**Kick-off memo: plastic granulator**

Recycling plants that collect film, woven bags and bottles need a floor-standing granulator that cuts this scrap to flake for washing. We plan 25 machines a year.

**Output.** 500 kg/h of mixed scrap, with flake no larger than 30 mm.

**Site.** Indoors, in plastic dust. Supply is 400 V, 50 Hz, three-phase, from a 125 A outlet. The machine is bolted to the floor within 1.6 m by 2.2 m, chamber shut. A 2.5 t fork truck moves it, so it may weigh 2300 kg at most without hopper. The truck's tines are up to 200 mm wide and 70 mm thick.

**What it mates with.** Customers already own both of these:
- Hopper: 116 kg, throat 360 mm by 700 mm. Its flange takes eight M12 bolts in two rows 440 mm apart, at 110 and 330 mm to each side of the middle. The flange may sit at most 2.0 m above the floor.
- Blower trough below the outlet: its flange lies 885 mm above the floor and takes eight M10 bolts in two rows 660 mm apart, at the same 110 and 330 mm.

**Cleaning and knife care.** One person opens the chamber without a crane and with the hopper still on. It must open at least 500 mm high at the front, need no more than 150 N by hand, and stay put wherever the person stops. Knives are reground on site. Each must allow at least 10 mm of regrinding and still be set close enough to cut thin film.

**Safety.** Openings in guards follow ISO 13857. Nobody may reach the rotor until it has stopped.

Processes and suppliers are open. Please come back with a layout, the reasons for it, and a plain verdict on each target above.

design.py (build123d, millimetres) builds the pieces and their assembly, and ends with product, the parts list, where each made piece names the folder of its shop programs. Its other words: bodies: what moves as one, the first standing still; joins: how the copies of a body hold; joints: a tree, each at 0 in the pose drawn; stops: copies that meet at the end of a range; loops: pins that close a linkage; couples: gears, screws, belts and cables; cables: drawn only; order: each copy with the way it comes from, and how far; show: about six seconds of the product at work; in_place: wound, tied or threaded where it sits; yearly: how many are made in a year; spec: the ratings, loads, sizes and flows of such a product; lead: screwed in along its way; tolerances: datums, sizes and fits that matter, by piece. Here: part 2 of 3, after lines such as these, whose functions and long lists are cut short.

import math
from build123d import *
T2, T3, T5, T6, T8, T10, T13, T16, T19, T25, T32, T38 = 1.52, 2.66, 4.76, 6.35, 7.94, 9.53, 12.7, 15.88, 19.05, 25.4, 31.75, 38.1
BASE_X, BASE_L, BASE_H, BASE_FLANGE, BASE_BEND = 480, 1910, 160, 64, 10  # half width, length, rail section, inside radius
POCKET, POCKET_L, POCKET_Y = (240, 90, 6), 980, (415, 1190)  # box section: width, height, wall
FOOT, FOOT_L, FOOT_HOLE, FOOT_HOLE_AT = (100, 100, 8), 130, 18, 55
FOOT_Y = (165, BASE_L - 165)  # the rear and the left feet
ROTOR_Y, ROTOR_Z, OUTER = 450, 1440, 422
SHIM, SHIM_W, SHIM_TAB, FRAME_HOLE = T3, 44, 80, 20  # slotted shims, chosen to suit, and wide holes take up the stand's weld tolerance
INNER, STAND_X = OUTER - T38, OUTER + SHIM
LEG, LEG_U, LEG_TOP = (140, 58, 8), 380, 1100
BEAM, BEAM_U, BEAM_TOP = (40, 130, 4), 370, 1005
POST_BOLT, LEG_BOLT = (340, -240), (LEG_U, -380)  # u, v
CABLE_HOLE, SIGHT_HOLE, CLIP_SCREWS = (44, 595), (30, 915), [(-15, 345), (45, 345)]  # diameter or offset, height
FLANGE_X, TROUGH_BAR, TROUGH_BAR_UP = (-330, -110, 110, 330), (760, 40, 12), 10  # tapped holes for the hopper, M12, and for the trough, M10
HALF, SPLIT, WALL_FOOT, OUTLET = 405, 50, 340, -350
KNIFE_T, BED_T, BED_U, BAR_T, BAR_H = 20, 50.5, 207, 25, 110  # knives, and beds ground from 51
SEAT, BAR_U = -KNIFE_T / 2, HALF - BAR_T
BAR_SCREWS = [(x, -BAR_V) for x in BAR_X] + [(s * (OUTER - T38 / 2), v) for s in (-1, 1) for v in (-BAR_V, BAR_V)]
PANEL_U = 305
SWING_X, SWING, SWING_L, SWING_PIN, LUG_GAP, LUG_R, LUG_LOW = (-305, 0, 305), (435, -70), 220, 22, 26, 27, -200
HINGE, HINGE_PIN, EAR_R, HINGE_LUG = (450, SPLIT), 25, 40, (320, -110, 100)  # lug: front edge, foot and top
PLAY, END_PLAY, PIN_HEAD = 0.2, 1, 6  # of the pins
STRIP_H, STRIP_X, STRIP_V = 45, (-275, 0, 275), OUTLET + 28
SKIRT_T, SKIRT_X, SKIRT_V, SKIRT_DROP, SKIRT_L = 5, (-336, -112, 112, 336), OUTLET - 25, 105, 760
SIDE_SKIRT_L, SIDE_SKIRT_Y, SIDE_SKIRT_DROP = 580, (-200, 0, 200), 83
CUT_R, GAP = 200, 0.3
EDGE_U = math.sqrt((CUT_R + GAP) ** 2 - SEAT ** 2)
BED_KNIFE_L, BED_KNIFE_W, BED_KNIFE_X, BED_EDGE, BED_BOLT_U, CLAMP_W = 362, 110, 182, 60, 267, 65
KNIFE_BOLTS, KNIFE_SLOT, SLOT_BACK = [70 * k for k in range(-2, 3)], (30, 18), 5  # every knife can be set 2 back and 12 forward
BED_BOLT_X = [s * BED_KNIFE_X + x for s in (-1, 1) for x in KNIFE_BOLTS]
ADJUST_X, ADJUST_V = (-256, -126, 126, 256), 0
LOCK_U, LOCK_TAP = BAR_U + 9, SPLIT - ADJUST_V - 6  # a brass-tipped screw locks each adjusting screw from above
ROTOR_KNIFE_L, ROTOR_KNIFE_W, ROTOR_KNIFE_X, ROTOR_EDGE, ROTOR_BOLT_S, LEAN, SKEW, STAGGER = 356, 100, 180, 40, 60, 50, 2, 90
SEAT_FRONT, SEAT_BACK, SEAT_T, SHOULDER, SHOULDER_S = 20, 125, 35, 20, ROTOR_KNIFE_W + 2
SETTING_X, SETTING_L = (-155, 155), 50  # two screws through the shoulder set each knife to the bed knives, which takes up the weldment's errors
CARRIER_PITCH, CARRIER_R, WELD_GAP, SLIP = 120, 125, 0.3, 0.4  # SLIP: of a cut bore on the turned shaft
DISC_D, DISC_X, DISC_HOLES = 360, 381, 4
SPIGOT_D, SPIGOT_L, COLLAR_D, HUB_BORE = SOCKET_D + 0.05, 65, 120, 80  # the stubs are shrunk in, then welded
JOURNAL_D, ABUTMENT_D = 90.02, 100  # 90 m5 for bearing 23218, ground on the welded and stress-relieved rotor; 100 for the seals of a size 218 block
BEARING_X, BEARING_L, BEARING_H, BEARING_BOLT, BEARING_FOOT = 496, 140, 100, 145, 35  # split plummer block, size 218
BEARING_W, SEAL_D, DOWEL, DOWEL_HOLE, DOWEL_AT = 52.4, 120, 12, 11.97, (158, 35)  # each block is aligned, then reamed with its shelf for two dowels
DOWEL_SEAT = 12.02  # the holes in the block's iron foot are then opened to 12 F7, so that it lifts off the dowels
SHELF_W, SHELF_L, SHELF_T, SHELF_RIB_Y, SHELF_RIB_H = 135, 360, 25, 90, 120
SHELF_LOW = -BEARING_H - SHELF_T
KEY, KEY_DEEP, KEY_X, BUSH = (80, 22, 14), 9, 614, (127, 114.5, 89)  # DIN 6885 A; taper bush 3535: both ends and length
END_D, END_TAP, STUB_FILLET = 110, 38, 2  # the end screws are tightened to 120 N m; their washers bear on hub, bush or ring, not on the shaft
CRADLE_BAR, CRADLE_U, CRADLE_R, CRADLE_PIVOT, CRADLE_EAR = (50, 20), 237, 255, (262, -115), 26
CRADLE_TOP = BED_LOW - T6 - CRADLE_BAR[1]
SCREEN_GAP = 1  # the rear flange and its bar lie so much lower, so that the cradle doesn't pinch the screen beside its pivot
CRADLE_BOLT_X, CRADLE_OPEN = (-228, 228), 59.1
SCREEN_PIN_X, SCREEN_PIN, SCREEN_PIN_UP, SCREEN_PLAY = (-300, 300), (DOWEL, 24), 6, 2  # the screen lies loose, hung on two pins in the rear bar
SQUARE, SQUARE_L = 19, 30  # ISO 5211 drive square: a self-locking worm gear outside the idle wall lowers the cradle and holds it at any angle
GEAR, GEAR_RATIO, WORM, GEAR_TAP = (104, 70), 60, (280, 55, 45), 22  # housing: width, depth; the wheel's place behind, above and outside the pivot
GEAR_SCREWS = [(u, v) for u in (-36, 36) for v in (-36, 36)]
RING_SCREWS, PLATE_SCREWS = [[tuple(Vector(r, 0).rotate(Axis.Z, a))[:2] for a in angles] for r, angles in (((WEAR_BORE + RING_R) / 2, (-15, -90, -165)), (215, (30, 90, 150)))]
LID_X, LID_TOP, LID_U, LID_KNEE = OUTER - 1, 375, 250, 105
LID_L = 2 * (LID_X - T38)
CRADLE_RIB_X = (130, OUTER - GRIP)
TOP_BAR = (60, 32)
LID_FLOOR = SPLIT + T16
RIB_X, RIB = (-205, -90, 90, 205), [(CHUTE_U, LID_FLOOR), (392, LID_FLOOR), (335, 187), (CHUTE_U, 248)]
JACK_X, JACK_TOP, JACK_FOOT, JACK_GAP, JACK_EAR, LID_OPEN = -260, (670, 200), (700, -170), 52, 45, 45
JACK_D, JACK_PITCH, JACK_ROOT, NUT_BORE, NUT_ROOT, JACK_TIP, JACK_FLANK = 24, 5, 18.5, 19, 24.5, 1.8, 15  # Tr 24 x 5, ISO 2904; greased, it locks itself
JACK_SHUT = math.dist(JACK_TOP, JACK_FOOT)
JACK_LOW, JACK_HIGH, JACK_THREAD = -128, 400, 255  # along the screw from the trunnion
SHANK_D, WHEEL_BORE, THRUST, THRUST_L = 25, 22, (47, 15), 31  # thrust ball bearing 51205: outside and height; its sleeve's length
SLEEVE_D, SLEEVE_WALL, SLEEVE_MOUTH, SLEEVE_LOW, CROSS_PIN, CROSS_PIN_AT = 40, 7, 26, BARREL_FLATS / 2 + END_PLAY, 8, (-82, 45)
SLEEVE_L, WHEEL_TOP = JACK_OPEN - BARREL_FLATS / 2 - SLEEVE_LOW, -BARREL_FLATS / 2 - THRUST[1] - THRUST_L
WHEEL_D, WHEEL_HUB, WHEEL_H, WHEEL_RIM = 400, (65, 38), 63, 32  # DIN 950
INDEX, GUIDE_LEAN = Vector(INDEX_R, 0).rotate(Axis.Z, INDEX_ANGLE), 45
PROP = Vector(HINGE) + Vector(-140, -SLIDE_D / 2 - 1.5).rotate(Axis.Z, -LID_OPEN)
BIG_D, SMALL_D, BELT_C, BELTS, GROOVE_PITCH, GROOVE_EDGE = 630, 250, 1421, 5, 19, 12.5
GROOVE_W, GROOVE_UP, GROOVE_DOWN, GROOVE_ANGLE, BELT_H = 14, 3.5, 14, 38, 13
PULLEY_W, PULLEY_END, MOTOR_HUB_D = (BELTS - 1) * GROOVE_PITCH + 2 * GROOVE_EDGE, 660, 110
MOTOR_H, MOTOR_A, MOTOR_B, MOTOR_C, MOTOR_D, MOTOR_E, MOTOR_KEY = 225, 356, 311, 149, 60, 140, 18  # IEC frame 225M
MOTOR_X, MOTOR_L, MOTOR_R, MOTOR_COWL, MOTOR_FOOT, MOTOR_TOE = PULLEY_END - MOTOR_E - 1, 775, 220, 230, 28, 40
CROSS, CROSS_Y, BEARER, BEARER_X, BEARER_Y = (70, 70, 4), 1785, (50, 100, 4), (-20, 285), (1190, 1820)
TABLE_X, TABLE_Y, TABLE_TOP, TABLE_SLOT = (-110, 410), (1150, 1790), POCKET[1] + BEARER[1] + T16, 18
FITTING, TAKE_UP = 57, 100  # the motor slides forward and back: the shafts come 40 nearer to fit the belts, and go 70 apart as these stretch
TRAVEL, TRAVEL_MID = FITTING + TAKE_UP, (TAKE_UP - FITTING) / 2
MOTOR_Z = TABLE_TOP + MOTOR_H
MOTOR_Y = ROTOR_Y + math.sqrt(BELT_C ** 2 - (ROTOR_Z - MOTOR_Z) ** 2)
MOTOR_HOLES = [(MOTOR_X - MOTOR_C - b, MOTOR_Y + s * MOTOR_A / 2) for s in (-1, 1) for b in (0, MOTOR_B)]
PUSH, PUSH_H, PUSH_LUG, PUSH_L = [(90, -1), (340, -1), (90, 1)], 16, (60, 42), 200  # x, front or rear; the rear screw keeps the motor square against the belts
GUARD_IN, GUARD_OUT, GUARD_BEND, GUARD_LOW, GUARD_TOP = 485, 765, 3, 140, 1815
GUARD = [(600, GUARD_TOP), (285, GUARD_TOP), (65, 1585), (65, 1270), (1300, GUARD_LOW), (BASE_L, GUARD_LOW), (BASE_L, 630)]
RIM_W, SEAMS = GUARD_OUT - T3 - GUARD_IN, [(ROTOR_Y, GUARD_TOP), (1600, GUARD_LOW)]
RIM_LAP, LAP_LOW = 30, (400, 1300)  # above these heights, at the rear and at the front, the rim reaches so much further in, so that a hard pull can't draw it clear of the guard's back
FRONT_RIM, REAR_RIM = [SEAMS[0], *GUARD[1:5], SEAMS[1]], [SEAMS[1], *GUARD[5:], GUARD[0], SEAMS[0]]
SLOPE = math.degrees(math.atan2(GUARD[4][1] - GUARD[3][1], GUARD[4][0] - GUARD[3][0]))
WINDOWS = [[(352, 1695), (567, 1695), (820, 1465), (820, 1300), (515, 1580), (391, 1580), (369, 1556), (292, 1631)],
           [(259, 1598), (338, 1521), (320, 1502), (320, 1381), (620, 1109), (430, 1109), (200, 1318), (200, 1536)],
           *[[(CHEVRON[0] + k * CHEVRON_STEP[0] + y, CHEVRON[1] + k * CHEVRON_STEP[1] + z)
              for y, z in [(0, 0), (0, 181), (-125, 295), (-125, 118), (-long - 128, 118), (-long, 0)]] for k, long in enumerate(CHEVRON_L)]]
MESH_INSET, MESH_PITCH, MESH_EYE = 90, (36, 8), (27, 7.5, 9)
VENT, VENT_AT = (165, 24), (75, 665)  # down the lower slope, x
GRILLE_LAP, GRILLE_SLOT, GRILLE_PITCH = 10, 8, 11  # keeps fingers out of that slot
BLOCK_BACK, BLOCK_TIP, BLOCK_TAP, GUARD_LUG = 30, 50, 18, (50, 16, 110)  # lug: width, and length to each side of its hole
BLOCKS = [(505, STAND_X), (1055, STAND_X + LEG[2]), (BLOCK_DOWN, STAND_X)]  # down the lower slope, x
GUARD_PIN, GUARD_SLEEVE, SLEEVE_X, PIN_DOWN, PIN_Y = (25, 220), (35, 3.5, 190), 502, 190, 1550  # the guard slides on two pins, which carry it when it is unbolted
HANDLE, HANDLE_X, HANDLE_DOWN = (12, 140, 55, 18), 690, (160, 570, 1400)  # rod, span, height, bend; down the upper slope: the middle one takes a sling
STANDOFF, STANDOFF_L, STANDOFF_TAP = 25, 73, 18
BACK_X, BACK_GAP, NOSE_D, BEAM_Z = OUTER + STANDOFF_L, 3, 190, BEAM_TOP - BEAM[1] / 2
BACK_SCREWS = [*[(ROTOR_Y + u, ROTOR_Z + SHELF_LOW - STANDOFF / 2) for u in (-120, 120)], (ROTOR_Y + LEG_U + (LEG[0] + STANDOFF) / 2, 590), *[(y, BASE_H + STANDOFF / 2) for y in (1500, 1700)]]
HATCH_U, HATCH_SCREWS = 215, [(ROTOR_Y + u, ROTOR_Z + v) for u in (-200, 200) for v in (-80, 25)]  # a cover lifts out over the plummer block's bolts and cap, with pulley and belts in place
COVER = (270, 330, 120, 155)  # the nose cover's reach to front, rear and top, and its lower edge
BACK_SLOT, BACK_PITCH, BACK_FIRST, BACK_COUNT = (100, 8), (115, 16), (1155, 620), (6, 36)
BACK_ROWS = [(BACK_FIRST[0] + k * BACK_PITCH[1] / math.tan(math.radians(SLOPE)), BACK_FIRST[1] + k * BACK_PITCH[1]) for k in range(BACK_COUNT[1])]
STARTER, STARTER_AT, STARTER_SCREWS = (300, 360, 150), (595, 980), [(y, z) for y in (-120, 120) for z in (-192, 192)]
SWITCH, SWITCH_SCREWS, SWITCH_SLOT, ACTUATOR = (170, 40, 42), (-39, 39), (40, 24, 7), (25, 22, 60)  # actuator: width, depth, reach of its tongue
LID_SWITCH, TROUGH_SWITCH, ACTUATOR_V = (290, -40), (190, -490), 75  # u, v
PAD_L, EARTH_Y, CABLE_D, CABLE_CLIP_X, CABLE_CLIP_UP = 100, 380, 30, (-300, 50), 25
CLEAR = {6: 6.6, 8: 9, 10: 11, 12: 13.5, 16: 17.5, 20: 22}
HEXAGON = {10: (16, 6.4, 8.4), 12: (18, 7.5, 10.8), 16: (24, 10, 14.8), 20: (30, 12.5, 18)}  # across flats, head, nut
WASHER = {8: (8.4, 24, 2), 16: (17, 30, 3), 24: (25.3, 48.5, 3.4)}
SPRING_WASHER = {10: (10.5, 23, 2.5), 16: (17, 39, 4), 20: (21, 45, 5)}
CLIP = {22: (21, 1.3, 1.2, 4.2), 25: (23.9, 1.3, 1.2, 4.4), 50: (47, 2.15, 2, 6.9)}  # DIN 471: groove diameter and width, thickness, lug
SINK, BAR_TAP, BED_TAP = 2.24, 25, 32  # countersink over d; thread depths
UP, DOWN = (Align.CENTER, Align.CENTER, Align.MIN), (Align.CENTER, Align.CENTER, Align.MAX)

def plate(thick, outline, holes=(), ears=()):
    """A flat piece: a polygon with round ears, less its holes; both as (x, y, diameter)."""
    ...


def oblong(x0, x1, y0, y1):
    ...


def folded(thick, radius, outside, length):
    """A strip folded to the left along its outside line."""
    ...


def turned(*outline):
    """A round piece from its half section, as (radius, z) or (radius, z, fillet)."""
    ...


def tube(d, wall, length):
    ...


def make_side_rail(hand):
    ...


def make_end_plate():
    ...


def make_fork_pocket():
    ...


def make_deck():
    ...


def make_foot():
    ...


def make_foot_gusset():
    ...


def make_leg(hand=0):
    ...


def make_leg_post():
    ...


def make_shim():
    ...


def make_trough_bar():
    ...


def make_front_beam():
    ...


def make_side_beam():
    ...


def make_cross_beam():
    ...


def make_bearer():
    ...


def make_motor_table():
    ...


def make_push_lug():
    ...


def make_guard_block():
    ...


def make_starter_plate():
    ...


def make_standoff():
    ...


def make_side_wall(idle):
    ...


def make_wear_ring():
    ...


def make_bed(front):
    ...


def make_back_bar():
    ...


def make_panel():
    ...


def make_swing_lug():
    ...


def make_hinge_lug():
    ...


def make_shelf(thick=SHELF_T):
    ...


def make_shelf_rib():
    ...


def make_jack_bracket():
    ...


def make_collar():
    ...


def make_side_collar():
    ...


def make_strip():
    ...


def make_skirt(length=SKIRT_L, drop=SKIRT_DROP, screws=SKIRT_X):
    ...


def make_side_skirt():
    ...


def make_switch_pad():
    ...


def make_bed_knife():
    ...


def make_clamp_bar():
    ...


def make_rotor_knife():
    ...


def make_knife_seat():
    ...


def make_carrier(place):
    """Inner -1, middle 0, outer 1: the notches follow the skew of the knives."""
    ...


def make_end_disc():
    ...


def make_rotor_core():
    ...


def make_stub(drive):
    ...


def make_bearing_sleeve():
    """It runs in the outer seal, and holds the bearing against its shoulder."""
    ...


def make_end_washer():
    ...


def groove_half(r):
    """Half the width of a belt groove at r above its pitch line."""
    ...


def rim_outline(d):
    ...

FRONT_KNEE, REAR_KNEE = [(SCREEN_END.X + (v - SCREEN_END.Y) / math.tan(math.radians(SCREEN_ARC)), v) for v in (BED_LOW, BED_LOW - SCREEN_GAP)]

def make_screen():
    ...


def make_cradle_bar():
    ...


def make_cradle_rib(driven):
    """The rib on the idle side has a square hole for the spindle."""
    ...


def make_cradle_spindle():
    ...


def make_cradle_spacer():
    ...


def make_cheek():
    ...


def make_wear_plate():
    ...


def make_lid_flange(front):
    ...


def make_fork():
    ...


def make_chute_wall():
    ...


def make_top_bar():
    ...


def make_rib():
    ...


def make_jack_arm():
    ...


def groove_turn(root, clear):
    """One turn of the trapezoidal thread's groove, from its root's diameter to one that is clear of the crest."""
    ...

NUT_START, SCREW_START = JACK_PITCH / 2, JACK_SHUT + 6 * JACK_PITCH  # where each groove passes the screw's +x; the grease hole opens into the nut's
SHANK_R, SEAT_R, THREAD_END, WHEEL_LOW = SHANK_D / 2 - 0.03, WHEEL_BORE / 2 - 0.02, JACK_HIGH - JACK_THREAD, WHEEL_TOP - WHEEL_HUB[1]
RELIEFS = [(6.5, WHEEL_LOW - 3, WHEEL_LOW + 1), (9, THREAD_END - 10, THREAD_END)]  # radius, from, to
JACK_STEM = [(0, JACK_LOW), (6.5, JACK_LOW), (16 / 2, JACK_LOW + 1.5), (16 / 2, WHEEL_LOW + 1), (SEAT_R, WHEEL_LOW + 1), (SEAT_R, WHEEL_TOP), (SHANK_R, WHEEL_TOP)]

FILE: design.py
JACK_HEAD = [(JACK_D / 2, JACK_HIGH - 3), (9, JACK_HIGH), (0, JACK_HIGH)]

def make_jack_screw():
    """Its pull goes through an M16 nut, the wheel's hub and the sleeve into the thrust bearing; the wheel's pin only turns it."""
    turn = groove_turn(JACK_ROOT, JACK_D + 1)
    with BuildPart() as screw:
        add(turned(*JACK_STEM, (SHANK_R, THREAD_END), (JACK_D / 2, THREAD_END), *JACK_HEAD))
        for r, low, high in RELIEFS:
            add(turned(*oblong(r, SHANK_D, low, high)), mode=Mode.SUBTRACT)
        with Locations([(0, 0, z) for z in CROSS_PIN_AT]):
            Cylinder(CROSS_PIN / 2, SLEEVE_D, rotation=(90, 0, 0), mode=Mode.SUBTRACT)
        with Locations([(0, 0, SCREW_START - k * JACK_PITCH) for k in range(JACK_THREAD // JACK_PITCH + 2)]):
            add(turn, mode=Mode.SUBTRACT, clean=False)
    return screw.part


def make_stop_sleeve():
    """Reamed to fit the shank, so that a V-block under it backs the screw while the pin is pressed in."""
    with BuildPart() as sleeve:
        Cylinder(SLEEVE_D / 2, SLEEVE_L, align=UP)
        with Locations(Rot(180, 0, 0)):
            CounterSinkHole(SHANK_D / 2, SLEEVE_MOUTH / 2, SLEEVE_L, counter_sink_angle=90)
        with Locations((0, 0, CROSS_PIN_AT[1] - SLEEVE_LOW)):
            Cylinder(CROSS_PIN / 2, 2 * SLEEVE_D, rotation=(90, 0, 0), mode=Mode.SUBTRACT)
    return sleeve.part


def make_thrust_sleeve():
    return tube(SLEEVE_D, SLEEVE_WALL, THRUST_L)


# ---- Belt guard

def on_slope(down, x):
    """On the outside of the guard's lower slope: own x runs down it, own y along the product's x, own z outward."""
    along = Vector(0, 1, 0).rotate(Axis.X, SLOPE)
    return Plane(Vector(x, *GUARD[3]) + along * down, x_dir=along, z_dir=along.cross(Vector(1, 0, 0))).location


def side(x, y=0, z=0):
    """Own z along the product's x, own x along its y."""
    return Pos(0, y, z) * Plane.YZ.offset(x).location


GUARD_BLOCKS = [on_slope(down, x) * Pos(0, 0, -T3) * Rot(-90, 0, 0) for down, x in BLOCKS]
GUARD_BLOCKS += [side(STAND_X, BASE_L - T3 - T8, BASE_H + BLOCK_BACK) * Pos(0, 0, T38) * Rot(0, 0, -90) * Rot(0, 180, 0)]  # at the rear
GUARD_LUGS = [place * Pos(0, 0, T38 / 2) * Rot(-90, 0, 0) * Rot(0, 0, turn) for place, turn in zip(GUARD_BLOCKS, (0, 0, 0, 180))]
GUARD_BOLTS = GUARD_LUGS[:1] + GUARD_LUGS[2:]  # the lug inside the leg only rests on its block


GUARD_PINS = [side(OUTER, *tuple((on_slope(PIN_DOWN, 0) * Pos(0, 0, -T3 - GUARD_SLEEVE[0] / 2)).position)[1:]), side(BASE_X, PIN_Y, GUARD_LOW - GUARD_SLEEVE[0] / 2)]
UPPER_SLOPE = (Vector(0, *GUARD[-1]) - Vector(0, *GUARD[0])).normalized()
HANDLES = [Plane(Vector(HANDLE_X, *GUARD[0]) + UPPER_SLOPE * down, UPPER_SLOPE, (1, 0, 0)).location for down in HANDLE_DOWN]


def make_guard_pin():
    return turned(*oblong(0, GUARD_PIN[0] / 2, 0, GUARD_PIN[1]))


def make_guard_sleeve():
    return tube(*GUARD_SLEEVE)


def make_guard_handle():
    d, span, high, bend = HANDLE
    with BuildPart() as handle:
        with BuildLine() as path:
            FilletPolyline((-span / 2, 0), (-span / 2, high), (span / 2, high), (span / 2, 0), radius=bend)
        with BuildSketch(Plane.XZ):
            with Locations((-span / 2, 0)):
                Circle(d / 2)
        sweep(path=path.wire())
    return handle.part


def make_guard_face():
    with BuildPart() as face:
        with BuildSketch() as flat:
            Polygon(*GUARD, align=None)
            fillet(flat.vertices(), GUARD_BEND + T3)
            for window in WINDOWS:
                Polygon(*window, align=None, mode=Mode.SUBTRACT)
        extrude(amount=T3)
    return face.part


def make_guard_rim(front):
    with BuildPart() as rim:
        with Locations((0, 0, -RIM_LAP)):
            add(folded(T3, GUARD_BEND, FRONT_RIM if front else REAR_RIM, RIM_W + RIM_LAP))
        with Locations((0, LAP_LOW[front], 0)):
            Box(3 * BASE_L, 2 * GUARD_TOP, 2 * RIM_LAP, align=(Align.CENTER, Align.MAX, Align.MAX), mode=Mode.SUBTRACT)  # clear of legs and skid
        if front:
            with BuildSketch(Plane(side(GUARD_IN).inverse() * on_slope(*VENT_AT))):
                SlotOverall(*VENT, rotation=90)
            extrude(amount=-T3, mode=Mode.SUBTRACT)
    return rim.part

def make_guard_back():
    """It fills the rim, and slides on over the shelf and the motor's nose before the pulleys."""
    gap = BACK_GAP
    with BuildPart() as back:
        with BuildSketch():
            Polygon(*GUARD, align=None)
            offset(amount=-T3 - gap, kind=Kind.INTERSECTION)
            with Locations((ROTOR_Y, ROTOR_Z)):
                Polygon(*oblong(-SHELF_L / 2 - gap, SHELF_L / 2 + gap, SHELF_LOW - gap, GUARD_TOP), align=None, mode=Mode.SUBTRACT)
                with Locations([(s * SHELF_RIB_Y, SHELF_LOW) for s in (-1, 1)]):
                    Rectangle(T16 + 2 * gap, 68, align=(Align.CENTER, Align.MAX), mode=Mode.SUBTRACT)
            with Locations((MOTOR_Y + TRAVEL_MID, MOTOR_Z)):
                SlotCenterToCenter(TRAVEL, NOSE_D, mode=Mode.SUBTRACT)
            with Locations(BACK_SCREWS + HATCH_SCREWS):
                Circle(CLEAR[8] / 2, mode=Mode.SUBTRACT)
            with Locations(tuple(GUARD_PINS[0].position)[1:]):
                Rectangle(GUARD_PIN[0] + 2 * gap, GUARD_PIN[0] + 2 * gap, rotation=SLOPE, mode=Mode.SUBTRACT)
            with Locations([(y + k * BACK_PITCH[0], z) for y, z in BACK_ROWS for k in range(BACK_COUNT[0])]):
                Rectangle(*BACK_SLOT, mode=Mode.SUBTRACT)
        extrude(amount=T3)
        with Locations([side(BACK_X).inverse() * lug * Pos(0, 0, T8 / 2) for lug in GUARD_LUGS]):
            Box(GUARD_LUG[0] + 2 * gap, 2 * GUARD_LUG[2], T8 + 2 * gap, mode=Mode.SUBTRACT)
    return back.part


def make_bearing_cover():
    foot, gap = BEARING_FOOT - BEARING_H, BACK_GAP
    with BuildPart() as cover:
        with BuildSketch():
            Polygon(*GUARD, align=None)
            offset(amount=-T3 - gap, kind=Kind.INTERSECTION)
            with Locations((ROTOR_Y, ROTOR_Z)):
                Polygon(*oblong(-HATCH_U, HATCH_U, gap - BEARING_H, GUARD_TOP), align=None, mode=Mode.INTERSECT)
                Circle(97 + gap, mode=Mode.SUBTRACT)
                for u, high in [(118, 37), (BEARING_BOLT + 18, foot + 18), (172.5, foot + 5)]:  # cap, bolt heads, foot
                    Polygon(*oblong(-u - gap, u + gap, -BEARING_H, high + gap), align=None, mode=Mode.SUBTRACT)
            with Locations(HATCH_SCREWS):
                Circle(CLEAR[8] / 2, mode=Mode.SUBTRACT)
        extrude(amount=T3)
    return cover.part


def make_nose_cover():
    """It moves with the motor, and shuts the rest of the slot in the guard's back."""
    front, rear, top, low = MOTOR_Y - COVER[0], MOTOR_Y + COVER[1], MOTOR_Z + COVER[2], COVER[3]
    with BuildPart() as cover:
        with BuildSketch():
            Polygon((front, top), (front, MOTOR_Z - COVER[2]), (BACK_SCREWS[3][0] - TAKE_UP - 20, low), (rear, low), (rear, top), align=None)
            with Locations((MOTOR_Y, MOTOR_Z)):
                Circle(NOSE_D / 2, mode=Mode.SUBTRACT)
            with Locations([(y - TRAVEL_MID, z) for y, z in BACK_SCREWS[3:]]):
                SlotCenterToCenter(TRAVEL, CLEAR[8], mode=Mode.SUBTRACT)
        extrude(amount=T3)
    return cover.part


def make_grille():
    with BuildPart() as grille:
        with BuildSketch():
            Rectangle(VENT[1] + 2 * GRILLE_LAP, VENT[0] + 2 * GRILLE_LAP)
            with GridLocations(0, GRILLE_PITCH, 1, VENT[0] // GRILLE_PITCH):
                Rectangle(VENT[1], GRILLE_SLOT, mode=Mode.SUBTRACT)
        extrude(amount=T2)
    return grille.part


def make_guard_lug():
    return plate(T8, oblong(-GUARD_LUG[0] / 2, GUARD_LUG[0] / 2, -GUARD_LUG[2], GUARD_LUG[1]), [(0, 0, CLEAR[10])])


def mesh_rows():
    """The eyes behind each window, row by row: (y of the first, z, count)."""
    (along, up), rows = MESH_PITCH, []
    for window in WINDOWS:
        for row in range(GUARD_TOP // up):
            z, stagger = row * up + 0.5, row % 2 * along / 2
            ends = sorted(y0 + (y1 - y0) * (z - z0) / (z1 - z0) for (y0, z0), (y1, z1) in zip(window, window[1:] + window[:1]) if (z0 < z) != (z1 < z))
            for y0, y1 in zip(ends[::2], ends[1::2]):
                first, last = math.ceil((y0 - 8 - stagger) / along), math.floor((y1 + 8 - stagger) / along)
                rows += [(first * along + stagger, z, last - first + 1)] * (last >= first)
    return rows


def mesh_outline():
    with BuildSketch() as flat:
        Polygon(*GUARD, align=None)
        offset(amount=-MESH_INSET, kind=Kind.INTERSECTION)
    return flat.face().outer_wire()


def make_guard_mesh():
    a, b, c = (size / 2 for size in MESH_EYE)
    eyes = [Wire.make_polygon([(y - a, z), (y - c, z + b), (y + c, z + b), (y + a, z), (y + c, z - b), (y - c, z - b)])
            for first, z, count in mesh_rows() for y in [first + k * MESH_PITCH[0] for k in range(count)]]
    with BuildPart() as mesh:
        extrude(Face(mesh_outline(), eyes), T2, dir=(0, 0, 1), clean=False)
    return mesh.part


# ---- Bought parts

def make_bolt(d, length):
    with BuildPart() as bolt:
        with BuildSketch():
            RegularPolygon(HEXAGON[d][0] / 2, 6, major_radius=False)
        extrude(amount=HEXAGON[d][1])
        Cylinder(d / 2, length, align=DOWN)
    return bolt.part


def make_nut(d, collar=0):
    with BuildPart() as nut:
        with BuildSketch():
            RegularPolygon(HEXAGON[d][0] / 2, 6, major_radius=False)
            Circle(d / 2, mode=Mode.SUBTRACT)
        extrude(amount=HEXAGON[d][2])
        if collar:
            with Locations((0, 0, HEXAGON[d][2])):
                add(tube(1.4 * d, 0.2 * d, collar))  # nylon insert
    return nut.part


def make_washer(bore, outside, thick):
    return turned(*oblong(bore / 2, outside / 2, 0, thick))


def make_socket_screw(d, length, head):
    top, key, outline = {"countersunk": (0, 0.66 * d, [(SINK * d / 2, 0), (d / 2, (1 - SINK) * d / 2)]), "set": (0, d / 2, [(d / 2, 0)]),
                         "button": (0.55 * d, 0.62 * d, [(0.4 * d, 0.55 * d), (0.7 * d, 0.36 * d), (0.875 * d, 0.08 * d), (0.875 * d, 0), (d / 2, 0)])}[head]
    with BuildPart() as screw:
        add(turned((0, top), *outline, (d / 2, -length), (0, -length)))
        with BuildSketch(Plane.XY.offset(top)):
            RegularPolygon(key / 2, 6, major_radius=False)
        extrude(amount=-0.4 * d, mode=Mode.SUBTRACT)
    return screw.part


def make_circlip(d):
    groove, _, thick, lug = CLIP[d]
    with BuildPart() as clip:
        with BuildSketch():
            with Locations((0, 0.15 * lug)):
                Circle(groove / 2 + 0.6 * lug)
            Rectangle(2.5 * lug, groove / 2 + lug, align=(Align.CENTER, Align.MAX))
            Circle(groove / 2, mode=Mode.SUBTRACT)
            Rectangle(0.8 * lug, groove, align=(Align.CENTER, Align.MAX), mode=Mode.SUBTRACT)
        extrude(amount=thick)
    return clip.part


def make_spring_pin(length):
    return turned(*oblong(2.5, CROSS_PIN / 2, -length / 2, length / 2))


def make_dowel(d, length):
    return turned((0, 0), (0.4 * d, 0), (d / 2, 0.1 * d), (d / 2, length - 0.1 * d), (0.4 * d, length), (0, length))


def make_grease_nipple():
    with BuildPart() as nipple:
        add(turned((1, -5.5), (3, -5.5), (3, 3), (2.45, 4.4), (2.45, 5.8), (3.25, 6.8), (3.25, 7.9), (1.6, 10.5), (0, 10.5), (0, 3), (1, 3)))
        with BuildSketch():
            RegularPolygon(3.5, 6, major_radius=False)
        extrude(amount=3)
    return nipple.part


def make_thrust_washer(balls):
    r, high = THRUST[0] / 2, THRUST[1]
    return turned((12.5, high), (r, high), (r, 10.5), (22, 10.5), (22, 4.5), (14, 4.5), (14, 10.5), (12.5, 10.5)) if balls else make_washer(27, 2 * r, 4.5)


def make_gear_housing():
    wide, deep = GEAR
    with BuildPart() as housing:
        with BuildSketch():
            RectangleRounded(wide, wide, 14)
        extrude(amount=deep)
        with Locations(Location((0, *WORM[1:]), (0, 90, 0))):
            Cylinder(22, wide)
            Cylinder(10.1, wide - 10, align=(Align.CENTER, Align.CENTER, Align.MAX), mode=Mode.SUBTRACT)
        with Locations((0, 0, deep)):
            Box(50, 40, 35, align=UP)  # limit switch
        Cylinder(20.1, 40, align=UP, mode=Mode.SUBTRACT)
        with Locations(GEAR_SCREWS):
            Hole(CLEAR[10] / 2)
    return housing.part


def make_gear_hub():
    with BuildPart() as hub:
        Cylinder(20, 39.9, align=UP)
        Box(SQUARE, SQUARE, 2 * SQUARE_L + 4, mode=Mode.SUBTRACT)
    return hub.part


def make_gear_wheel():
    """The worm's shaft with its handwheel, 250 across."""
    with BuildPart() as wheel:
        Cylinder(10, WORM[0], align=UP)
        with Locations((0, 0, WORM[0])):
            Cylinder(22, 34)
            Torus(114, 11)
            with PolarLocations(60, 3):
                Box(110, 18, 12)
            with Locations((114, 0)):
                Cylinder(9, 80, align=UP)  # grip
    return wheel.part


def make_cable_clip():
    with BuildPart() as clip:
        add(plate(2, oblong(-10, 10, -10, CABLE_CLIP_UP), [(0, 0, 8.4)]))
        with Locations(Location((0, CABLE_CLIP_UP, CABLE_D / 2 + 3), (0, 90, 0))):
            Cylinder(CABLE_D / 2 + 2.5, 20)
            Hole(CABLE_D / 2)
    return clip.part


def make_earth_terminal():
    with BuildPart() as terminal:
        add(plate(2, oblong(0, 13, -3, 3), [(0, 0, 8.4)], [(0, 0, 13)]))
        with Locations(Location((18, 0, 3.75), (0, 90, 0))):
            Cylinder(3.75, 11)
    return terminal.part


def make_key():
    with BuildPart() as key:
        with BuildSketch():
            SlotOverall(*KEY[:2])
        extrude(amount=KEY[2])
    return key.part


def make_swing_bolt():
    with BuildPart() as bolt:
        Cylinder(22.5, LUG_GAP - 1, rotation=(0, 90, 0))
        Cylinder(12, SWING_L, align=UP)
        Cylinder(SWING_PIN / 2, LUG_GAP, rotation=(0, 90, 0), mode=Mode.SUBTRACT)
    return bolt.part


def make_plummer_block(play):
    with BuildPart() as block:
        with BuildSketch():
            Circle(97)
            Polygon(*oblong(-118, 118, -BEARING_H, 25), align=None)
            Polygon(*oblong(-172.5, 172.5, -BEARING_H, BEARING_FOOT - BEARING_H), align=None)
        extrude(amount=50, both=True)
        Cylinder(75, BEARING_L - 8)
        with Locations([Location((x, 25, 0), (-90, 0, 0)) for x in (-106, 106)]):
            Cylinder(11, 12, align=UP)  # cap bolts
        with Locations((0, 0, -35)):
            Cylinder(4, 112, rotation=(-90, 0, 0), align=UP)  # grease nipple, in the hole that lies outside the guard
        Hole(SEAL_D / 2)
        Cylinder(65.05, BEARING_W + play, mode=Mode.SUBTRACT)
        with Locations([Location((s * BEARING_BOLT, BEARING_FOOT - BEARING_H, 0), (-90, 0, 0)) for s in (-1, 1)]):
            Hole(CLEAR[20] / 2, BEARING_FOOT)
        with Locations([Location((s * DOWEL_AT[0], BEARING_FOOT - BEARING_H, DOWEL_AT[1]), (-90, 0, 0)) for s in (-1, 1)]):
            Hole(DOWEL_SEAT / 2, BEARING_FOOT)
    return block.part


def make_bearing_ring(through):
    with BuildPart() as ring:
        Cylinder(65, BEARING_W)
        Hole(45)
        chamfer(ring.edges().filter_by(GeomType.CIRCLE).group_by(SortBy.RADIUS)[0], STUB_FILLET + 0.5)
        for s in (-1, 1)[:1 + through]:
            add(turned(*oblong(ABUTMENT_D / 2 + 0.1, SEAL_D / 2 - 0.5, s * BEARING_W / 2, s * BEARING_L / 2)))  # labyrinth ring
    return ring.part


def make_end_cap():
    r = SEAL_D / 2
    return turned((0, 0), (r + 0.15, 0), (r + 0.15, -12), (r - 3, -12), (r - 3, -2), (0, -2))


def make_rotor_pulley():
    rim, back, hub = BIG_D / 2 - 30, PULLEY_W - BUSH[2], 88
    with BuildPart() as pulley:
        add(turned((BUSH[1] / 2, back), (hub, back), (hub, 40), (rim, 40), (rim, 0), *rim_outline(BIG_D), (rim, PULLEY_W), (rim, 65), (hub, 65), (hub, PULLEY_W), (BUSH[0] / 2, PULLEY_W)))
        with PolarLocations(190, 6):
            Hole(72)
    return pulley.part


def make_taper_bush():
    """Its three screws draw it shut on the shaft with the bush hard against the bearing sleeve."""
    big, small, long = BUSH
    with BuildPart() as bush:
        add(turned((HUB_BORE / 2, 0), (big / 2, 0), (small / 2, -long), (HUB_BORE / 2, -long)))
        Box(KEY[1], HUB_BORE / 2 + 5.4, 3 * long, align=(Align.CENTER, Align.MIN, Align.CENTER), mode=Mode.SUBTRACT)
        Box(2, big, 3 * long, align=(Align.CENTER, Align.MAX, Align.CENTER), mode=Mode.SUBTRACT)  # slit
    return bush.part


def make_belt():
    a, r1, r2 = math.asin((BIG_D - SMALL_D) / 2 / BELT_C), BIG_D / 2, SMALL_D / 2
    top1, top2 = (r1 * math.sin(a), r1 * math.cos(a)), (BELT_C + r2 * math.sin(a), r2 * math.cos(a))
    low = GROOVE_UP - BELT_H
    with BuildPart() as belt:
        with BuildLine() as pitch_line:
            Line(top1, top2)
            ThreePointArc(top2, (BELT_C + r2, 0), (top2[0], -top2[1]))
            Line((top2[0], -top2[1]), (top1[0], -top1[1]))
            ThreePointArc((top1[0], -top1[1]), (-r1, 0), top1)
        with BuildSketch(Plane(origin=top1, x_dir=(math.sin(a), math.cos(a), 0), z_dir=(math.cos(a), -math.sin(a), 0))):
            Polygon(*[(r, s * groove_half(r)) for s, r in [(-1, GROOVE_UP), (1, GROOVE_UP), (1, low), (-1, low)]], align=None)
        sweep(path=pitch_line.wire())
    return belt.part


def make_motor_housing():
    toe, back = MOTOR_A / 2 + MOTOR_TOE, MOTOR_COWL - MOTOR_L
    with BuildPart() as housing:
        add(turned((35.1, -2), (85, -2), (95, -40), (190, -55), (200, -95), (180, -95), (180, back), (35.1, back), (35.1, -425), (101, -425), (101, -125), (35.1, -125)))
        with BuildSketch(Plane.XY.offset(-95)):
            with PolarLocations(MOTOR_R - 22, 48):
                Rectangle(36, 7)  # cooling fins
        extrude(amount=back + 95)
        with BuildSketch(Plane.XY.offset(MOTOR_TOE - MOTOR_C)):
            for s in (-1, 1):
                Polygon(*[(s * x, y - MOTOR_H) for x, y in [(105, 0), (toe, 0), (toe, MOTOR_FOOT), (135, MOTOR_FOOT), (135, 110), (105, 90)]], align=None)
        extrude(amount=-MOTOR_B - 2 * MOTOR_TOE)
        with Locations([Location((y - MOTOR_Y, MOTOR_FOOT - MOTOR_H, x - MOTOR_X), (-90, 0, 0)) for x, y in MOTOR_HOLES]):
            Cylinder(9.5, MOTOR_FOOT, align=DOWN, mode=Mode.SUBTRACT)
        with Locations((0, 250, -210)):
            Box(200, 160, 200)  # terminal box
            Cylinder(26, 125, rotation=(0, -90, 0), align=UP)  # gland
    return housing.part


def make_motor_cowl():
    with BuildPart() as cowl:
        with Locations((0, 0, -MOTOR_L)):
            Cylinder(MOTOR_R, MOTOR_COWL, align=UP)
        fillet(cowl.edges().group_by(Axis.Z)[0], 35)
        offset(amount=-5, openings=cowl.faces().sort_by(Axis.Z)[-1])
        with BuildSketch(Plane.XY.offset(-MOTOR_L)):
            with PolarLocations(120, 30):
                Rectangle(100, 9)  # air grille
        extrude(amount=5, mode=Mode.SUBTRACT)
        with PolarLocations(MOTOR_R - 1, 4, 45), Locations(Location((0, 0, MOTOR_COWL - MOTOR_L - 20), (0, 90, 0))):
            Cylinder(8, 7, align=UP)  # screw heads
    return cowl.part


def make_motor_shaft():
    with BuildPart() as shaft:
        add(turned((0, MOTOR_E), (MOTOR_D / 2, MOTOR_E), (MOTOR_D / 2, 0), (35, 0), (35, -125.5), (100, -125.5), (100, -424.5), (35, -424.5), (35, 70 - MOTOR_L), (0, 70 - MOTOR_L)))
        with Locations((MOTOR_D / 2 - 1.5, 0, MOTOR_E / 2)):
            Box(11, MOTOR_KEY, 125)  # key
        with Locations((0, 0, 110 - MOTOR_L)):
            with PolarLocations(100, 7):
                Box(140, 4, 80)  # fan
        with Locations((0, 0, MOTOR_E)):
            Hole(10, 42)
    return shaft.part


def make_handwheel():
    r = (WHEEL_D - WHEEL_RIM) / 2
    with BuildPart() as wheel:
        with Locations((0, 0, WHEEL_TOP)):
            Cylinder(WHEEL_HUB[0] / 2, WHEEL_HUB[1], align=DOWN)
        with Locations((0, 0, WHEEL_TOP - WHEEL_H + WHEEL_RIM / 2)):
            Torus(r, WHEEL_RIM / 2)
            with PolarLocations(r / 2 + 12, 5):
                Box(r - 24, 24, 20, align=UP)
            with Locations((r, 0)):
                Cylinder(12, 110, align=DOWN)  # grip
        Hole(WHEEL_BORE / 2)
        with Locations((0, 0, CROSS_PIN_AT[0])):
            Cylinder(CROSS_PIN / 2, 2 * SLEEVE_D, rotation=(90, 0, 0), mode=Mode.SUBTRACT)
    return wheel.part


STARTER_GLANDS = [(1, -120, 22), (1, -40, 22), (-1, 150, 8), (-1, -120, 8), (-1, 100, 8), (1, 150, 8)]  # rear or front, height, radius


def make_starter():
    w, h, deep = STARTER
    with BuildPart() as starter:
        add(plate(3, oblong(-w / 2, w / 2, -h / 2 - 25, h / 2 + 25), [(y, z, CLEAR[8]) for y, z in STARTER_SCREWS]))
        Box(w, h, deep, align=UP)
        for y, z, r, high in [(-80, 110, 14, 10), (0, 110, 14, 10), (80, 110, 20, 28), (0, -50, 35, 30)]:  # start, stop, emergency stop, isolator
            with Locations((y, z, deep)):
                Cylinder(r, high, align=UP)
        for s, z, r in STARTER_GLANDS:
            with Locations(Location((-s * w / 2, z, deep - 40), (0, -s * 90, 0))):
                Cylinder(r, 25, align=UP)
    return starter.part


def make_switch():
    """Its head lies toward +x."""
    long, wide, deep = SWITCH
    with BuildPart() as switch:
        add(plate(deep, oblong(-long / 2, long / 2, -wide / 2, wide / 2), [(x, 0, CLEAR[6]) for x in SWITCH_SCREWS]))
        with Locations((long / 2, 0, 20)):
            Box(*SWITCH_SLOT, align=(Align.MAX, Align.CENTER, Align.CENTER), mode=Mode.SUBTRACT)
    return switch.part


def make_actuator():
    wide, deep, reach = ACTUATOR
    with BuildPart() as actuator:
        add(plate(deep, oblong(-PAD_L / 2, PAD_L / 2, -wide / 2, wide / 2), [(x, 0, CLEAR[6]) for x in SWITCH_SCREWS]))
        with Locations((0, 0, deep)):
            Box(16, reach, 3, align=(Align.CENTER, Align.MAX, Align.MAX))  # tongue
    return actuator.part


def make_plug():
    return turned((0, 0), (25, 0), (45, 60), (50, 190), (65, 190), (65, 215), (41, 215), (41, 290), (0, 290))


# ---- Places

AXIS = Pos(0, ROTOR_Y, ROTOR_Z)
HALVES = FRONT, REAR = AXIS * Rot(0, 0, 180), AXIS  # in both, y is u
ENDS = LEFT, RIGHT = FRONT, REAR  # in both, x runs outward
FLIP = Rot(180, 0, 0)
KNIVES = [AXIS * Rot(row + STAGGER * (s > 0), 0, 0) * Pos(s * ROTOR_KNIFE_X, 0, CUT_R) * Rot(0, 0, -s * SKEW) * Rot(-LEAN, 0, 0) for row in (0, 180) for s in (-1, 1)]

FEET = [Pos(s * BASE_X, y) * Rot(0, 0, 90 - s * 90) * Rot(90, 0, 0) for s in (-1, 1) for y in FOOT_Y]
SWINGS = [Pos(x, ROTOR_Y - SWING[0], ROTOR_Z + SWING[1]) for x in SWING_X]
NUT_Z = LID_FLOOR + T19 - SWING[1]
PINS = [*[AXIS * Pos(s * (OUTER + T25), *HINGE) * Rot(0, -s * 90, 0) for s in (-1, 1)], AXIS * Pos(OUTER, *CRADLE_PIVOT) * Rot(0, -90, 0)]
JACK_LEAN = math.degrees(math.atan2(JACK_FOOT[0] - JACK_TOP[0], JACK_TOP[1] - JACK_FOOT[1]))
JACK = AXIS * Pos(JACK_X, *JACK_FOOT) * Rot(JACK_LEAN, 0, 0)
BARRELS = [JACK * side(0), JACK * side(0, 0, JACK_SHUT)]
MOTOR = side(MOTOR_X, MOTOR_Y, MOTOR_Z)
PULLEY_X, BELT_SLOPE = PULLEY_END - PULLEY_W, math.degrees(math.atan2(MOTOR_Z - ROTOR_Z, MOTOR_Y - ROTOR_Y))
SHAFT_ENDS = [LEFT * side(BEARING_X + BEARING_W / 2), RIGHT * side(PULLEY_END), side(PULLEY_END, MOTOR_Y, MOTOR_Z)]
STARTER_PLACE = Pos(0, *STARTER_AT) * Rot(0, 0, 180) * side(STAND_X)
PADS = [LEFT * side(OUTER, *LID_SWITCH) * Rot(0, 0, 90), LEFT * side(STAND_X, *TROUGH_SWITCH) * Rot(0, 0, -90), LEFT * side(LID_X, LID_SWITCH[0], ACTUATOR_V)]
GUIDES = [LEFT * side(OUTER, INDEX.X, INDEX.Y) * Rot(0, 0, -GUIDE_LEAN), LEFT * side(OUTER + T25, -PROP.X, PROP.Y) * Rot(0, 0, -90)]
GEAR_PLACE = LEFT * side(OUTER, -CRADLE_PIVOT[0], CRADLE_PIVOT[1])
WORM_PLACE = GEAR_PLACE * Pos(0, *WORM[1:]) * Rot(0, -90, 0)
LINERS = [[end * side(x) * Rot(0, 180, 0) for end in ENDS] for x in (INNER, LID_L / 2)]
PLUG = Pos(-550, 1330, 65) * Rot(-90, 0, 0)


def facing(u, x=0, v=0):
    """Own z outward along u, own y up."""
    return Pos(x, u, v) * Rot(0, 0, 180) * Rot(90, 0, 0)


def pair(x, thick):
    """Two like plates, each x from the middle."""
    return [side(-x - thick), side(x)]


BACK_POSTS = [side(BACK_X, y, z) for y, z in BACK_SCREWS + HATCH_SCREWS]
CLIP_POSTS = [facing(ROTOR_Y + BEAM_U + BEAM[0] / 2 + STANDOFF_L, x, BEAM_Z) for x in CABLE_CLIP_X]
EARTH_POST = Pos(0, EARTH_Y, BEAM_Z) * Rot(0, 0, 180) * side(STAND_X + STANDOFF_L)


if __name__ == "__main__":
    nut16 = make_nut(16)
    (spring10, lift10), (spring16, lift16), (spring20, lift20) = [(make_washer(*size), size[2]) for size in SPRING_WASHER.values()]
    frame_bolts = [end * side(STAND_X + T32, s * POST_BOLT[0], POST_BOLT[1]) for end in ENDS for s in (-1, 1)]
    leg_bolts = [end * side(STAND_X + LEG[2], s * LEG_BOLT[0], LEG_BOLT[1]) for end in ENDS for s in (-1, 1)]
    skirt_screws = [half * facing(PANEL_U - T13 + SKIRT_T, x, SKIRT_V) for half in HALVES for x in SKIRT_X]
    skirt_screws += [end * side(INNER + T10 + SKIRT_T, y, SKIRT_V) for end in ENDS for y in SIDE_SKIRT_Y]
    bed_bolts = [half * Pos(x, BED_BOLT_U, SEAT + 2 * KNIFE_T) for half in HALVES for x in BED_BOLT_X]
    rotor_bolts = [place * Pos(x, ROTOR_BOLT_S, KNIFE_T) for place in KNIVES for x in KNIFE_BOLTS]
    bearing_bolts = [end * Pos(BEARING_X, s * BEARING_BOLT, BEARING_FOOT - BEARING_H) for end in ENDS for s in (-1, 1)]
    cradle_bolts = [AXIS * Pos(x, -CRADLE_U, CRADLE_TOP) * FLIP for x in CRADLE_BOLT_X]
    under_motor = [Pos(x, y, TABLE_TOP - T16) * FLIP for x, y in MOTOR_HOLES]
    on_motor = [Pos(x, y, TABLE_TOP + MOTOR_FOOT) for x, y in MOTOR_HOLES]
    settings = [place * facing(0, x, KNIFE_T / 2) for place in KNIVES for x in SETTING_X]
    pushers = [Pos(x, MOTOR_Y, TABLE_TOP) * Rot(0, 0, 90 - 90 * s) * facing(0, 0, PUSH_H) for x, s in PUSH]
    push_lugs = [place * Pos(0, 0, abs(TABLE_Y[s > 0] - MOTOR_Y)) for place, (_, s) in zip(pushers, PUSH)]

    def many(piece, places, lift=0):
        return [place * Pos(0, 0, lift) * piece for place in places]

    def carriers(place):
        return many(make_carrier(place), [AXIS * Rot(STAGGER * (s > 0), 0, 0) * side(s * (ROTOR_KNIFE_X + place * CARRIER_PITCH) - T19 / 2) for s in (-1, 1)])

    assembly = Compound(children=[
        Pos(-BASE_X, T8) * Rot(0, 0, 180) * Rot(90, 0, 0) * make_side_rail(-1),  # Left rail-1
        Pos(BASE_X, BASE_L - T8) * Rot(90, 0, 0) * make_side_rail(1),  # Right rail-1
        *many(make_end_plate(), [Pos(0, y, BASE_H / 2) * Rot(90, 0, 0) for y in (T8, BASE_L)]),  # End plate
        *many(make_fork_pocket(), [side(0, y, POCKET[1] / 2) for y in POCKET_Y]),  # Fork pocket
        side(0, CROSS_Y, POCKET[1] - CROSS[1] / 2) * make_cross_beam(),  # Cross beam-1
        Pos(0, 0, BASE_H - T5) * make_deck(),  # Deck-1
        *many(make_foot(), FEET),  # Foot
        *many(make_foot_gusset(), [foot * Pos(0, 0, z) for foot in FEET for z in (-FOOT_L / 2 - T8, FOOT_L / 2)]),  # Foot gusset
        Pos(-STAND_X, ROTOR_Y - LEG_U, BASE_H) * Rot(0, 0, 90) * make_leg(-1),  # Left leg-1
        Pos(STAND_X, ROTOR_Y - LEG_U, BASE_H) * Rot(0, 0, -90) * make_leg(1),  # Right leg-1
        *many(make_leg(), [Pos(s * STAND_X, ROTOR_Y + LEG_U, BASE_H) * Rot(0, 0, -s * 90) for s in (-1, 1)]),  # Rear leg
        *many(make_leg_post(), [half * place for half in HALVES for place in pair(STAND_X, T32)]),  # Leg post
        *many(make_front_beam(), [side(0, ROTOR_Y + s * BEAM_U, BEAM_Z) for s in (-1, 1)]),  # Front beam
        *many(make_side_beam(), [Pos(s * (STAND_X - BEAM[0] / 2), ROTOR_Y, BEAM_Z) * Rot(90, 0, 0) for s in (-1, 1)]),  # Side beam
        *many(make_trough_bar(), [Pos(0, ROTOR_Y + s * (BEAM_U - (BEAM[0] + TROUGH_BAR[1]) / 2), BEAM_TOP - BEAM[1] + TROUGH_BAR_UP) for s in (-1, 1)]),  # Trough bar
        *many(make_bearer(), [Pos(x, sum(BEARER_Y) / 2, POCKET[1] + BEARER[1] / 2) * Rot(90, 0, 0) for x in BEARER_X]),  # Bearer
        Pos(0, 0, TABLE_TOP - T16) * make_motor_table(),  # Motor table-1
        *many(make_push_lug(), [place * Pos(0, -PUSH_H, -T19) for place in push_lugs]),  # Push lug
        *many(make_guard_block(), GUARD_BLOCKS),  # Guard block
        *many(make_guard_pin(), GUARD_PINS),  # Guard pin
        STARTER_PLACE * make_starter_plate(),  # Starter plate-1
        *many(make_standoff(), [*BACK_POSTS, *CLIP_POSTS, EARTH_POST]),  # Standoff
        AXIS * side(-OUTER) * make_side_wall(True),  # Idle wall-1
        AXIS * side(INNER) * make_side_wall(False),  # Side wall-1
        FRONT * make_bed(True),  # Front bed-1
        REAR * make_bed(False),  # Rear bed-1
        *many(make_panel(), [half * facing(PANEL_U - T13) for half in HALVES]),  # Panel
        *many(make_swing_lug(), [FRONT * Pos(-x, 0) * place for x in SWING_X for place in pair(LUG_GAP / 2, T10)]),  # Swing lug
        *many(make_hinge_lug(), [AXIS * place for place in pair(OUTER, T25)]),  # Hinge lug
        *many(make_shelf(), [end * Pos(OUTER, 0, SHELF_LOW) for end in ENDS]),  # Shelf
        *many(make_shelf_rib(), [end * Pos(OUTER, s * SHELF_RIB_Y + T16 / 2, SHELF_LOW) * Rot(90, 0, 0) for end in ENDS for s in (-1, 1)]),  # Shelf rib
        *many(make_jack_bracket(), [AXIS * Pos(JACK_X, 0) * place for place in pair(JACK_GAP / 2, T16)]),  # Jack bracket
        *many(make_side_collar(), [end * side(INNER) for end in ENDS]),  # Side collar
        *many(make_switch_pad(), PADS),  # Switch pad
        *many(make_back_bar(), [half * facing(BAR_U) for half in HALVES]),  # Back bar
        *many(make_socket_screw(12, 45, "countersunk"), [half * facing(HALF, x, v) for half in HALVES for x, v in BAR_SCREWS]),  # Bar screw
        *many(make_collar(), [half * facing(PANEL_U - T13 - T10) for half in HALVES]),  # Collar
        *many(make_wear_ring(), LINERS[0]),  # Wear ring
        *many(make_wear_plate(), LINERS[1]),  # Wear plate
        *many(make_socket_screw(8, 35, "countersunk"), [place * Pos(u, v, T19) for places, screws in zip(LINERS, (RING_SCREWS, PLATE_SCREWS)) for place in places for u, v in screws]),  # Wear screw
        *many(make_strip(), [half * facing(PANEL_U) for half in HALVES]),  # Strip
        *many(make_socket_screw(8, 25, "button"), [half * facing(PANEL_U + T3, x, STRIP_V) for half in HALVES for x in STRIP_X]),  # Strip screw
        *many(make_skirt(), [half * facing(PANEL_U - T13) for half in HALVES]),  # Skirt
        *many(make_side_skirt(), [end * side(INNER + T10) for end in ENDS]),  # Side skirt
        *many(make_washer(*WASHER[8]), skirt_screws),  # Skirt washer
        *many(make_socket_screw(8, 16, "button"), skirt_screws, WASHER[8][2]),  # Skirt screw
        *many(make_socket_screw(8, 10, "button"), [side(-STAND_X, ROTOR_Y - LEG_U + y, z) for y, z in CLIP_SCREWS]),  # Leg screw
        *many(make_shim(), [half * Pos(0, *at) * place for half in HALVES for at in (POST_BOLT, LEG_BOLT) for place in pair(OUTER, SHIM)]),  # Shim
        *many(make_washer(*WASHER[16]), frame_bolts + leg_bolts),  # Frame washer
        *many(make_bolt(16, 70), frame_bolts, 3),  # Post bolt
        *many(make_bolt(16, 50), leg_bolts, 3),  # Leg bolt
        *many(make_bed_knife(), [FRONT * Pos(s * BED_KNIFE_X, EDGE_U, -SEAT) * Rot(0, 180, 0) for s in (-1, 1)] + [REAR * Pos(s * BED_KNIFE_X, EDGE_U, SEAT) for s in (-1, 1)]),  # Bed knife
        *many(make_clamp_bar(), [half * Pos(s * BED_KNIFE_X, BED_BOLT_U, -SEAT) for half in HALVES for s in (-1, 1)]),  # Clamp bar
        *many(spring16, bed_bolts),  # Bed washer
        *many(make_bolt(16, 70), bed_bolts, lift16),  # Bed bolt
        *many(make_socket_screw(16, 100, "set"), [half * facing(EDGE_U + BED_KNIFE_W + 100, x, ADJUST_V) for half in HALVES for x in ADJUST_X]),  # Adjusting screw
        *many(make_socket_screw(8, 20, "set"), [half * Pos(x, LOCK_U, ADJUST_V + 16 / 2) for half in HALVES for x in ADJUST_X], 20),  # Lock screw
        AXIS * side(0) * make_rotor_core(),  # Rotor core-1
        LEFT * side(0) * make_stub(False),  # Idle stub-1
        RIGHT * side(0) * make_stub(True),  # Drive stub-1
        *carriers(-1),  # Inner carrier
        *carriers(0),  # Middle carrier
        *carriers(1),  # Outer carrier
        *many(make_end_disc(), [end * side(DISC_X - T19) for end in ENDS]),  # End disc
        *many(make_knife_seat(), KNIVES),  # Knife seat
        *many(make_rotor_knife(), KNIVES),  # Rotor knife
        *many(spring16, rotor_bolts),  # Rotor washer
        *many(make_bolt(16, 50), rotor_bolts, lift16),  # Rotor bolt
        *many(make_bolt(10, SETTING_L), settings, ROTOR_KNIFE_W + SETTING_L),  # Setting screw
        *many(make_nut(10), settings, SEAT_BACK),  # Setting nut
        LEFT * side(BEARING_X) * make_plummer_block(5),  # Idle block-1
        LEFT * side(BEARING_X) * make_bearing_ring(False),  # Idle ring-1
        LEFT * side(BEARING_X + BEARING_L / 2 - 2) * make_end_cap(),  # End cap-1
        RIGHT * side(BEARING_X) * make_plummer_block(0.1),  # Drive block-1
        RIGHT * side(BEARING_X) * make_bearing_ring(True),  # Drive ring-1
        RIGHT * side(BEARING_X + BEARING_W / 2) * make_bearing_sleeve(),  # Bearing sleeve-1
        *many(make_dowel(DOWEL, 60), [end * Pos(BEARING_X + DOWEL_AT[1], s * DOWEL_AT[0], SHELF_LOW) for end in ENDS for s in (-1, 1)]),  # Dowel
        *many(spring20, bearing_bolts),  # Bearing washer
        *many(make_bolt(20, 65), bearing_bolts, lift20),  # Bearing bolt
        AXIS * Pos(KEY_X, 0, HUB_BORE / 2 - KEY_DEEP) * make_key(),  # Key-1
        AXIS * side(PULLEY_X) * make_rotor_pulley(),  # Rotor pulley-1
        AXIS * side(PULLEY_END) * make_taper_bush(),  # Taper bush-1
        *many(make_end_washer(), SHAFT_ENDS),  # End washer
        *many(spring20, SHAFT_ENDS, T19),  # End spring washer
        *many(make_bolt(20, 55), SHAFT_ENDS, T19 + lift20),  # End screw
        AXIS * make_screen(),  # Screen-1
        *many(make_cradle_bar(), [FRONT * Pos(0, CRADLE_U, CRADLE_TOP), REAR * Pos(0, CRADLE_U, CRADLE_TOP - SCREEN_GAP)]),  # Cradle bar
        *many(make_cradle_rib(False), [AXIS * place for place in (*pair(CRADLE_RIB_X[0], T19), side(CRADLE_RIB_X[1]))]),  # Cradle rib
        AXIS * side(-CRADLE_RIB_X[1] - T19) * make_cradle_rib(True),  # Driven rib-1
        *many(make_dowel(*SCREEN_PIN), [AXIS * Pos(x, CRADLE_U, REAR_KNEE[1] - T6 + SCREEN_PIN_UP - SCREEN_PIN[1]) for x in SCREEN_PIN_X]),  # Screen pin
        *many(spring16, cradle_bolts),  # Cradle washer
        *many(make_bolt(16, 55), cradle_bolts, lift16),  # Cradle bolt
        *many(make_cradle_spacer(), [AXIS * Pos(0, *CRADLE_PIVOT) * place for place in pair(INNER - T6 - END_PLAY / 2, T6)]),  # Cradle spacer
        GEAR_PLACE * FLIP * make_cradle_spindle(),  # Cradle spindle-1
        GEAR_PLACE * make_gear_housing(),  # Gear housing-1
        GEAR_PLACE * make_gear_hub(),  # Gear hub-1
        WORM_PLACE * make_gear_wheel(),  # Gear wheel-1

        *many(make_bolt(10, 90), [GEAR_PLACE * Pos(u, v) for u, v in GEAR_SCREWS], GEAR[1]),  # Gear screw
        *many(make_cheek(), [AXIS * place for place in pair(LID_L / 2, T38)]),  # Cheek
        FRONT * Pos(0, 0, SPLIT) * make_lid_flange(True),  # Front flange-1
        REAR * Pos(0, 0, SPLIT) * make_lid_flange(False),  # Rear flange-1
        *many(make_chute_wall(), [half * side(-LID_L / 2) for half in HALVES]),  # Chute wall
        *many(make_top_bar(), [half * Pos(0, LID_U - TOP_BAR[0] / 2, LID_TOP - TOP_BAR[1]) for half in HALVES]),  # Top bar
        *many(make_rib(), [FRONT * side(x - T16 / 2) for x in RIB_X] + [REAR * side(x - T16 / 2) for x in RIB_X[1::2]]),  # Rib
        *many(make_fork(), [FRONT * Pos(-x, 0, LID_FLOOR) for x in SWING_X]),  # Fork
        *many(make_jack_arm(), [AXIS * Pos(JACK_X, 0) * place for place in pair(JACK_GAP / 2, T16)]),  # Jack arm
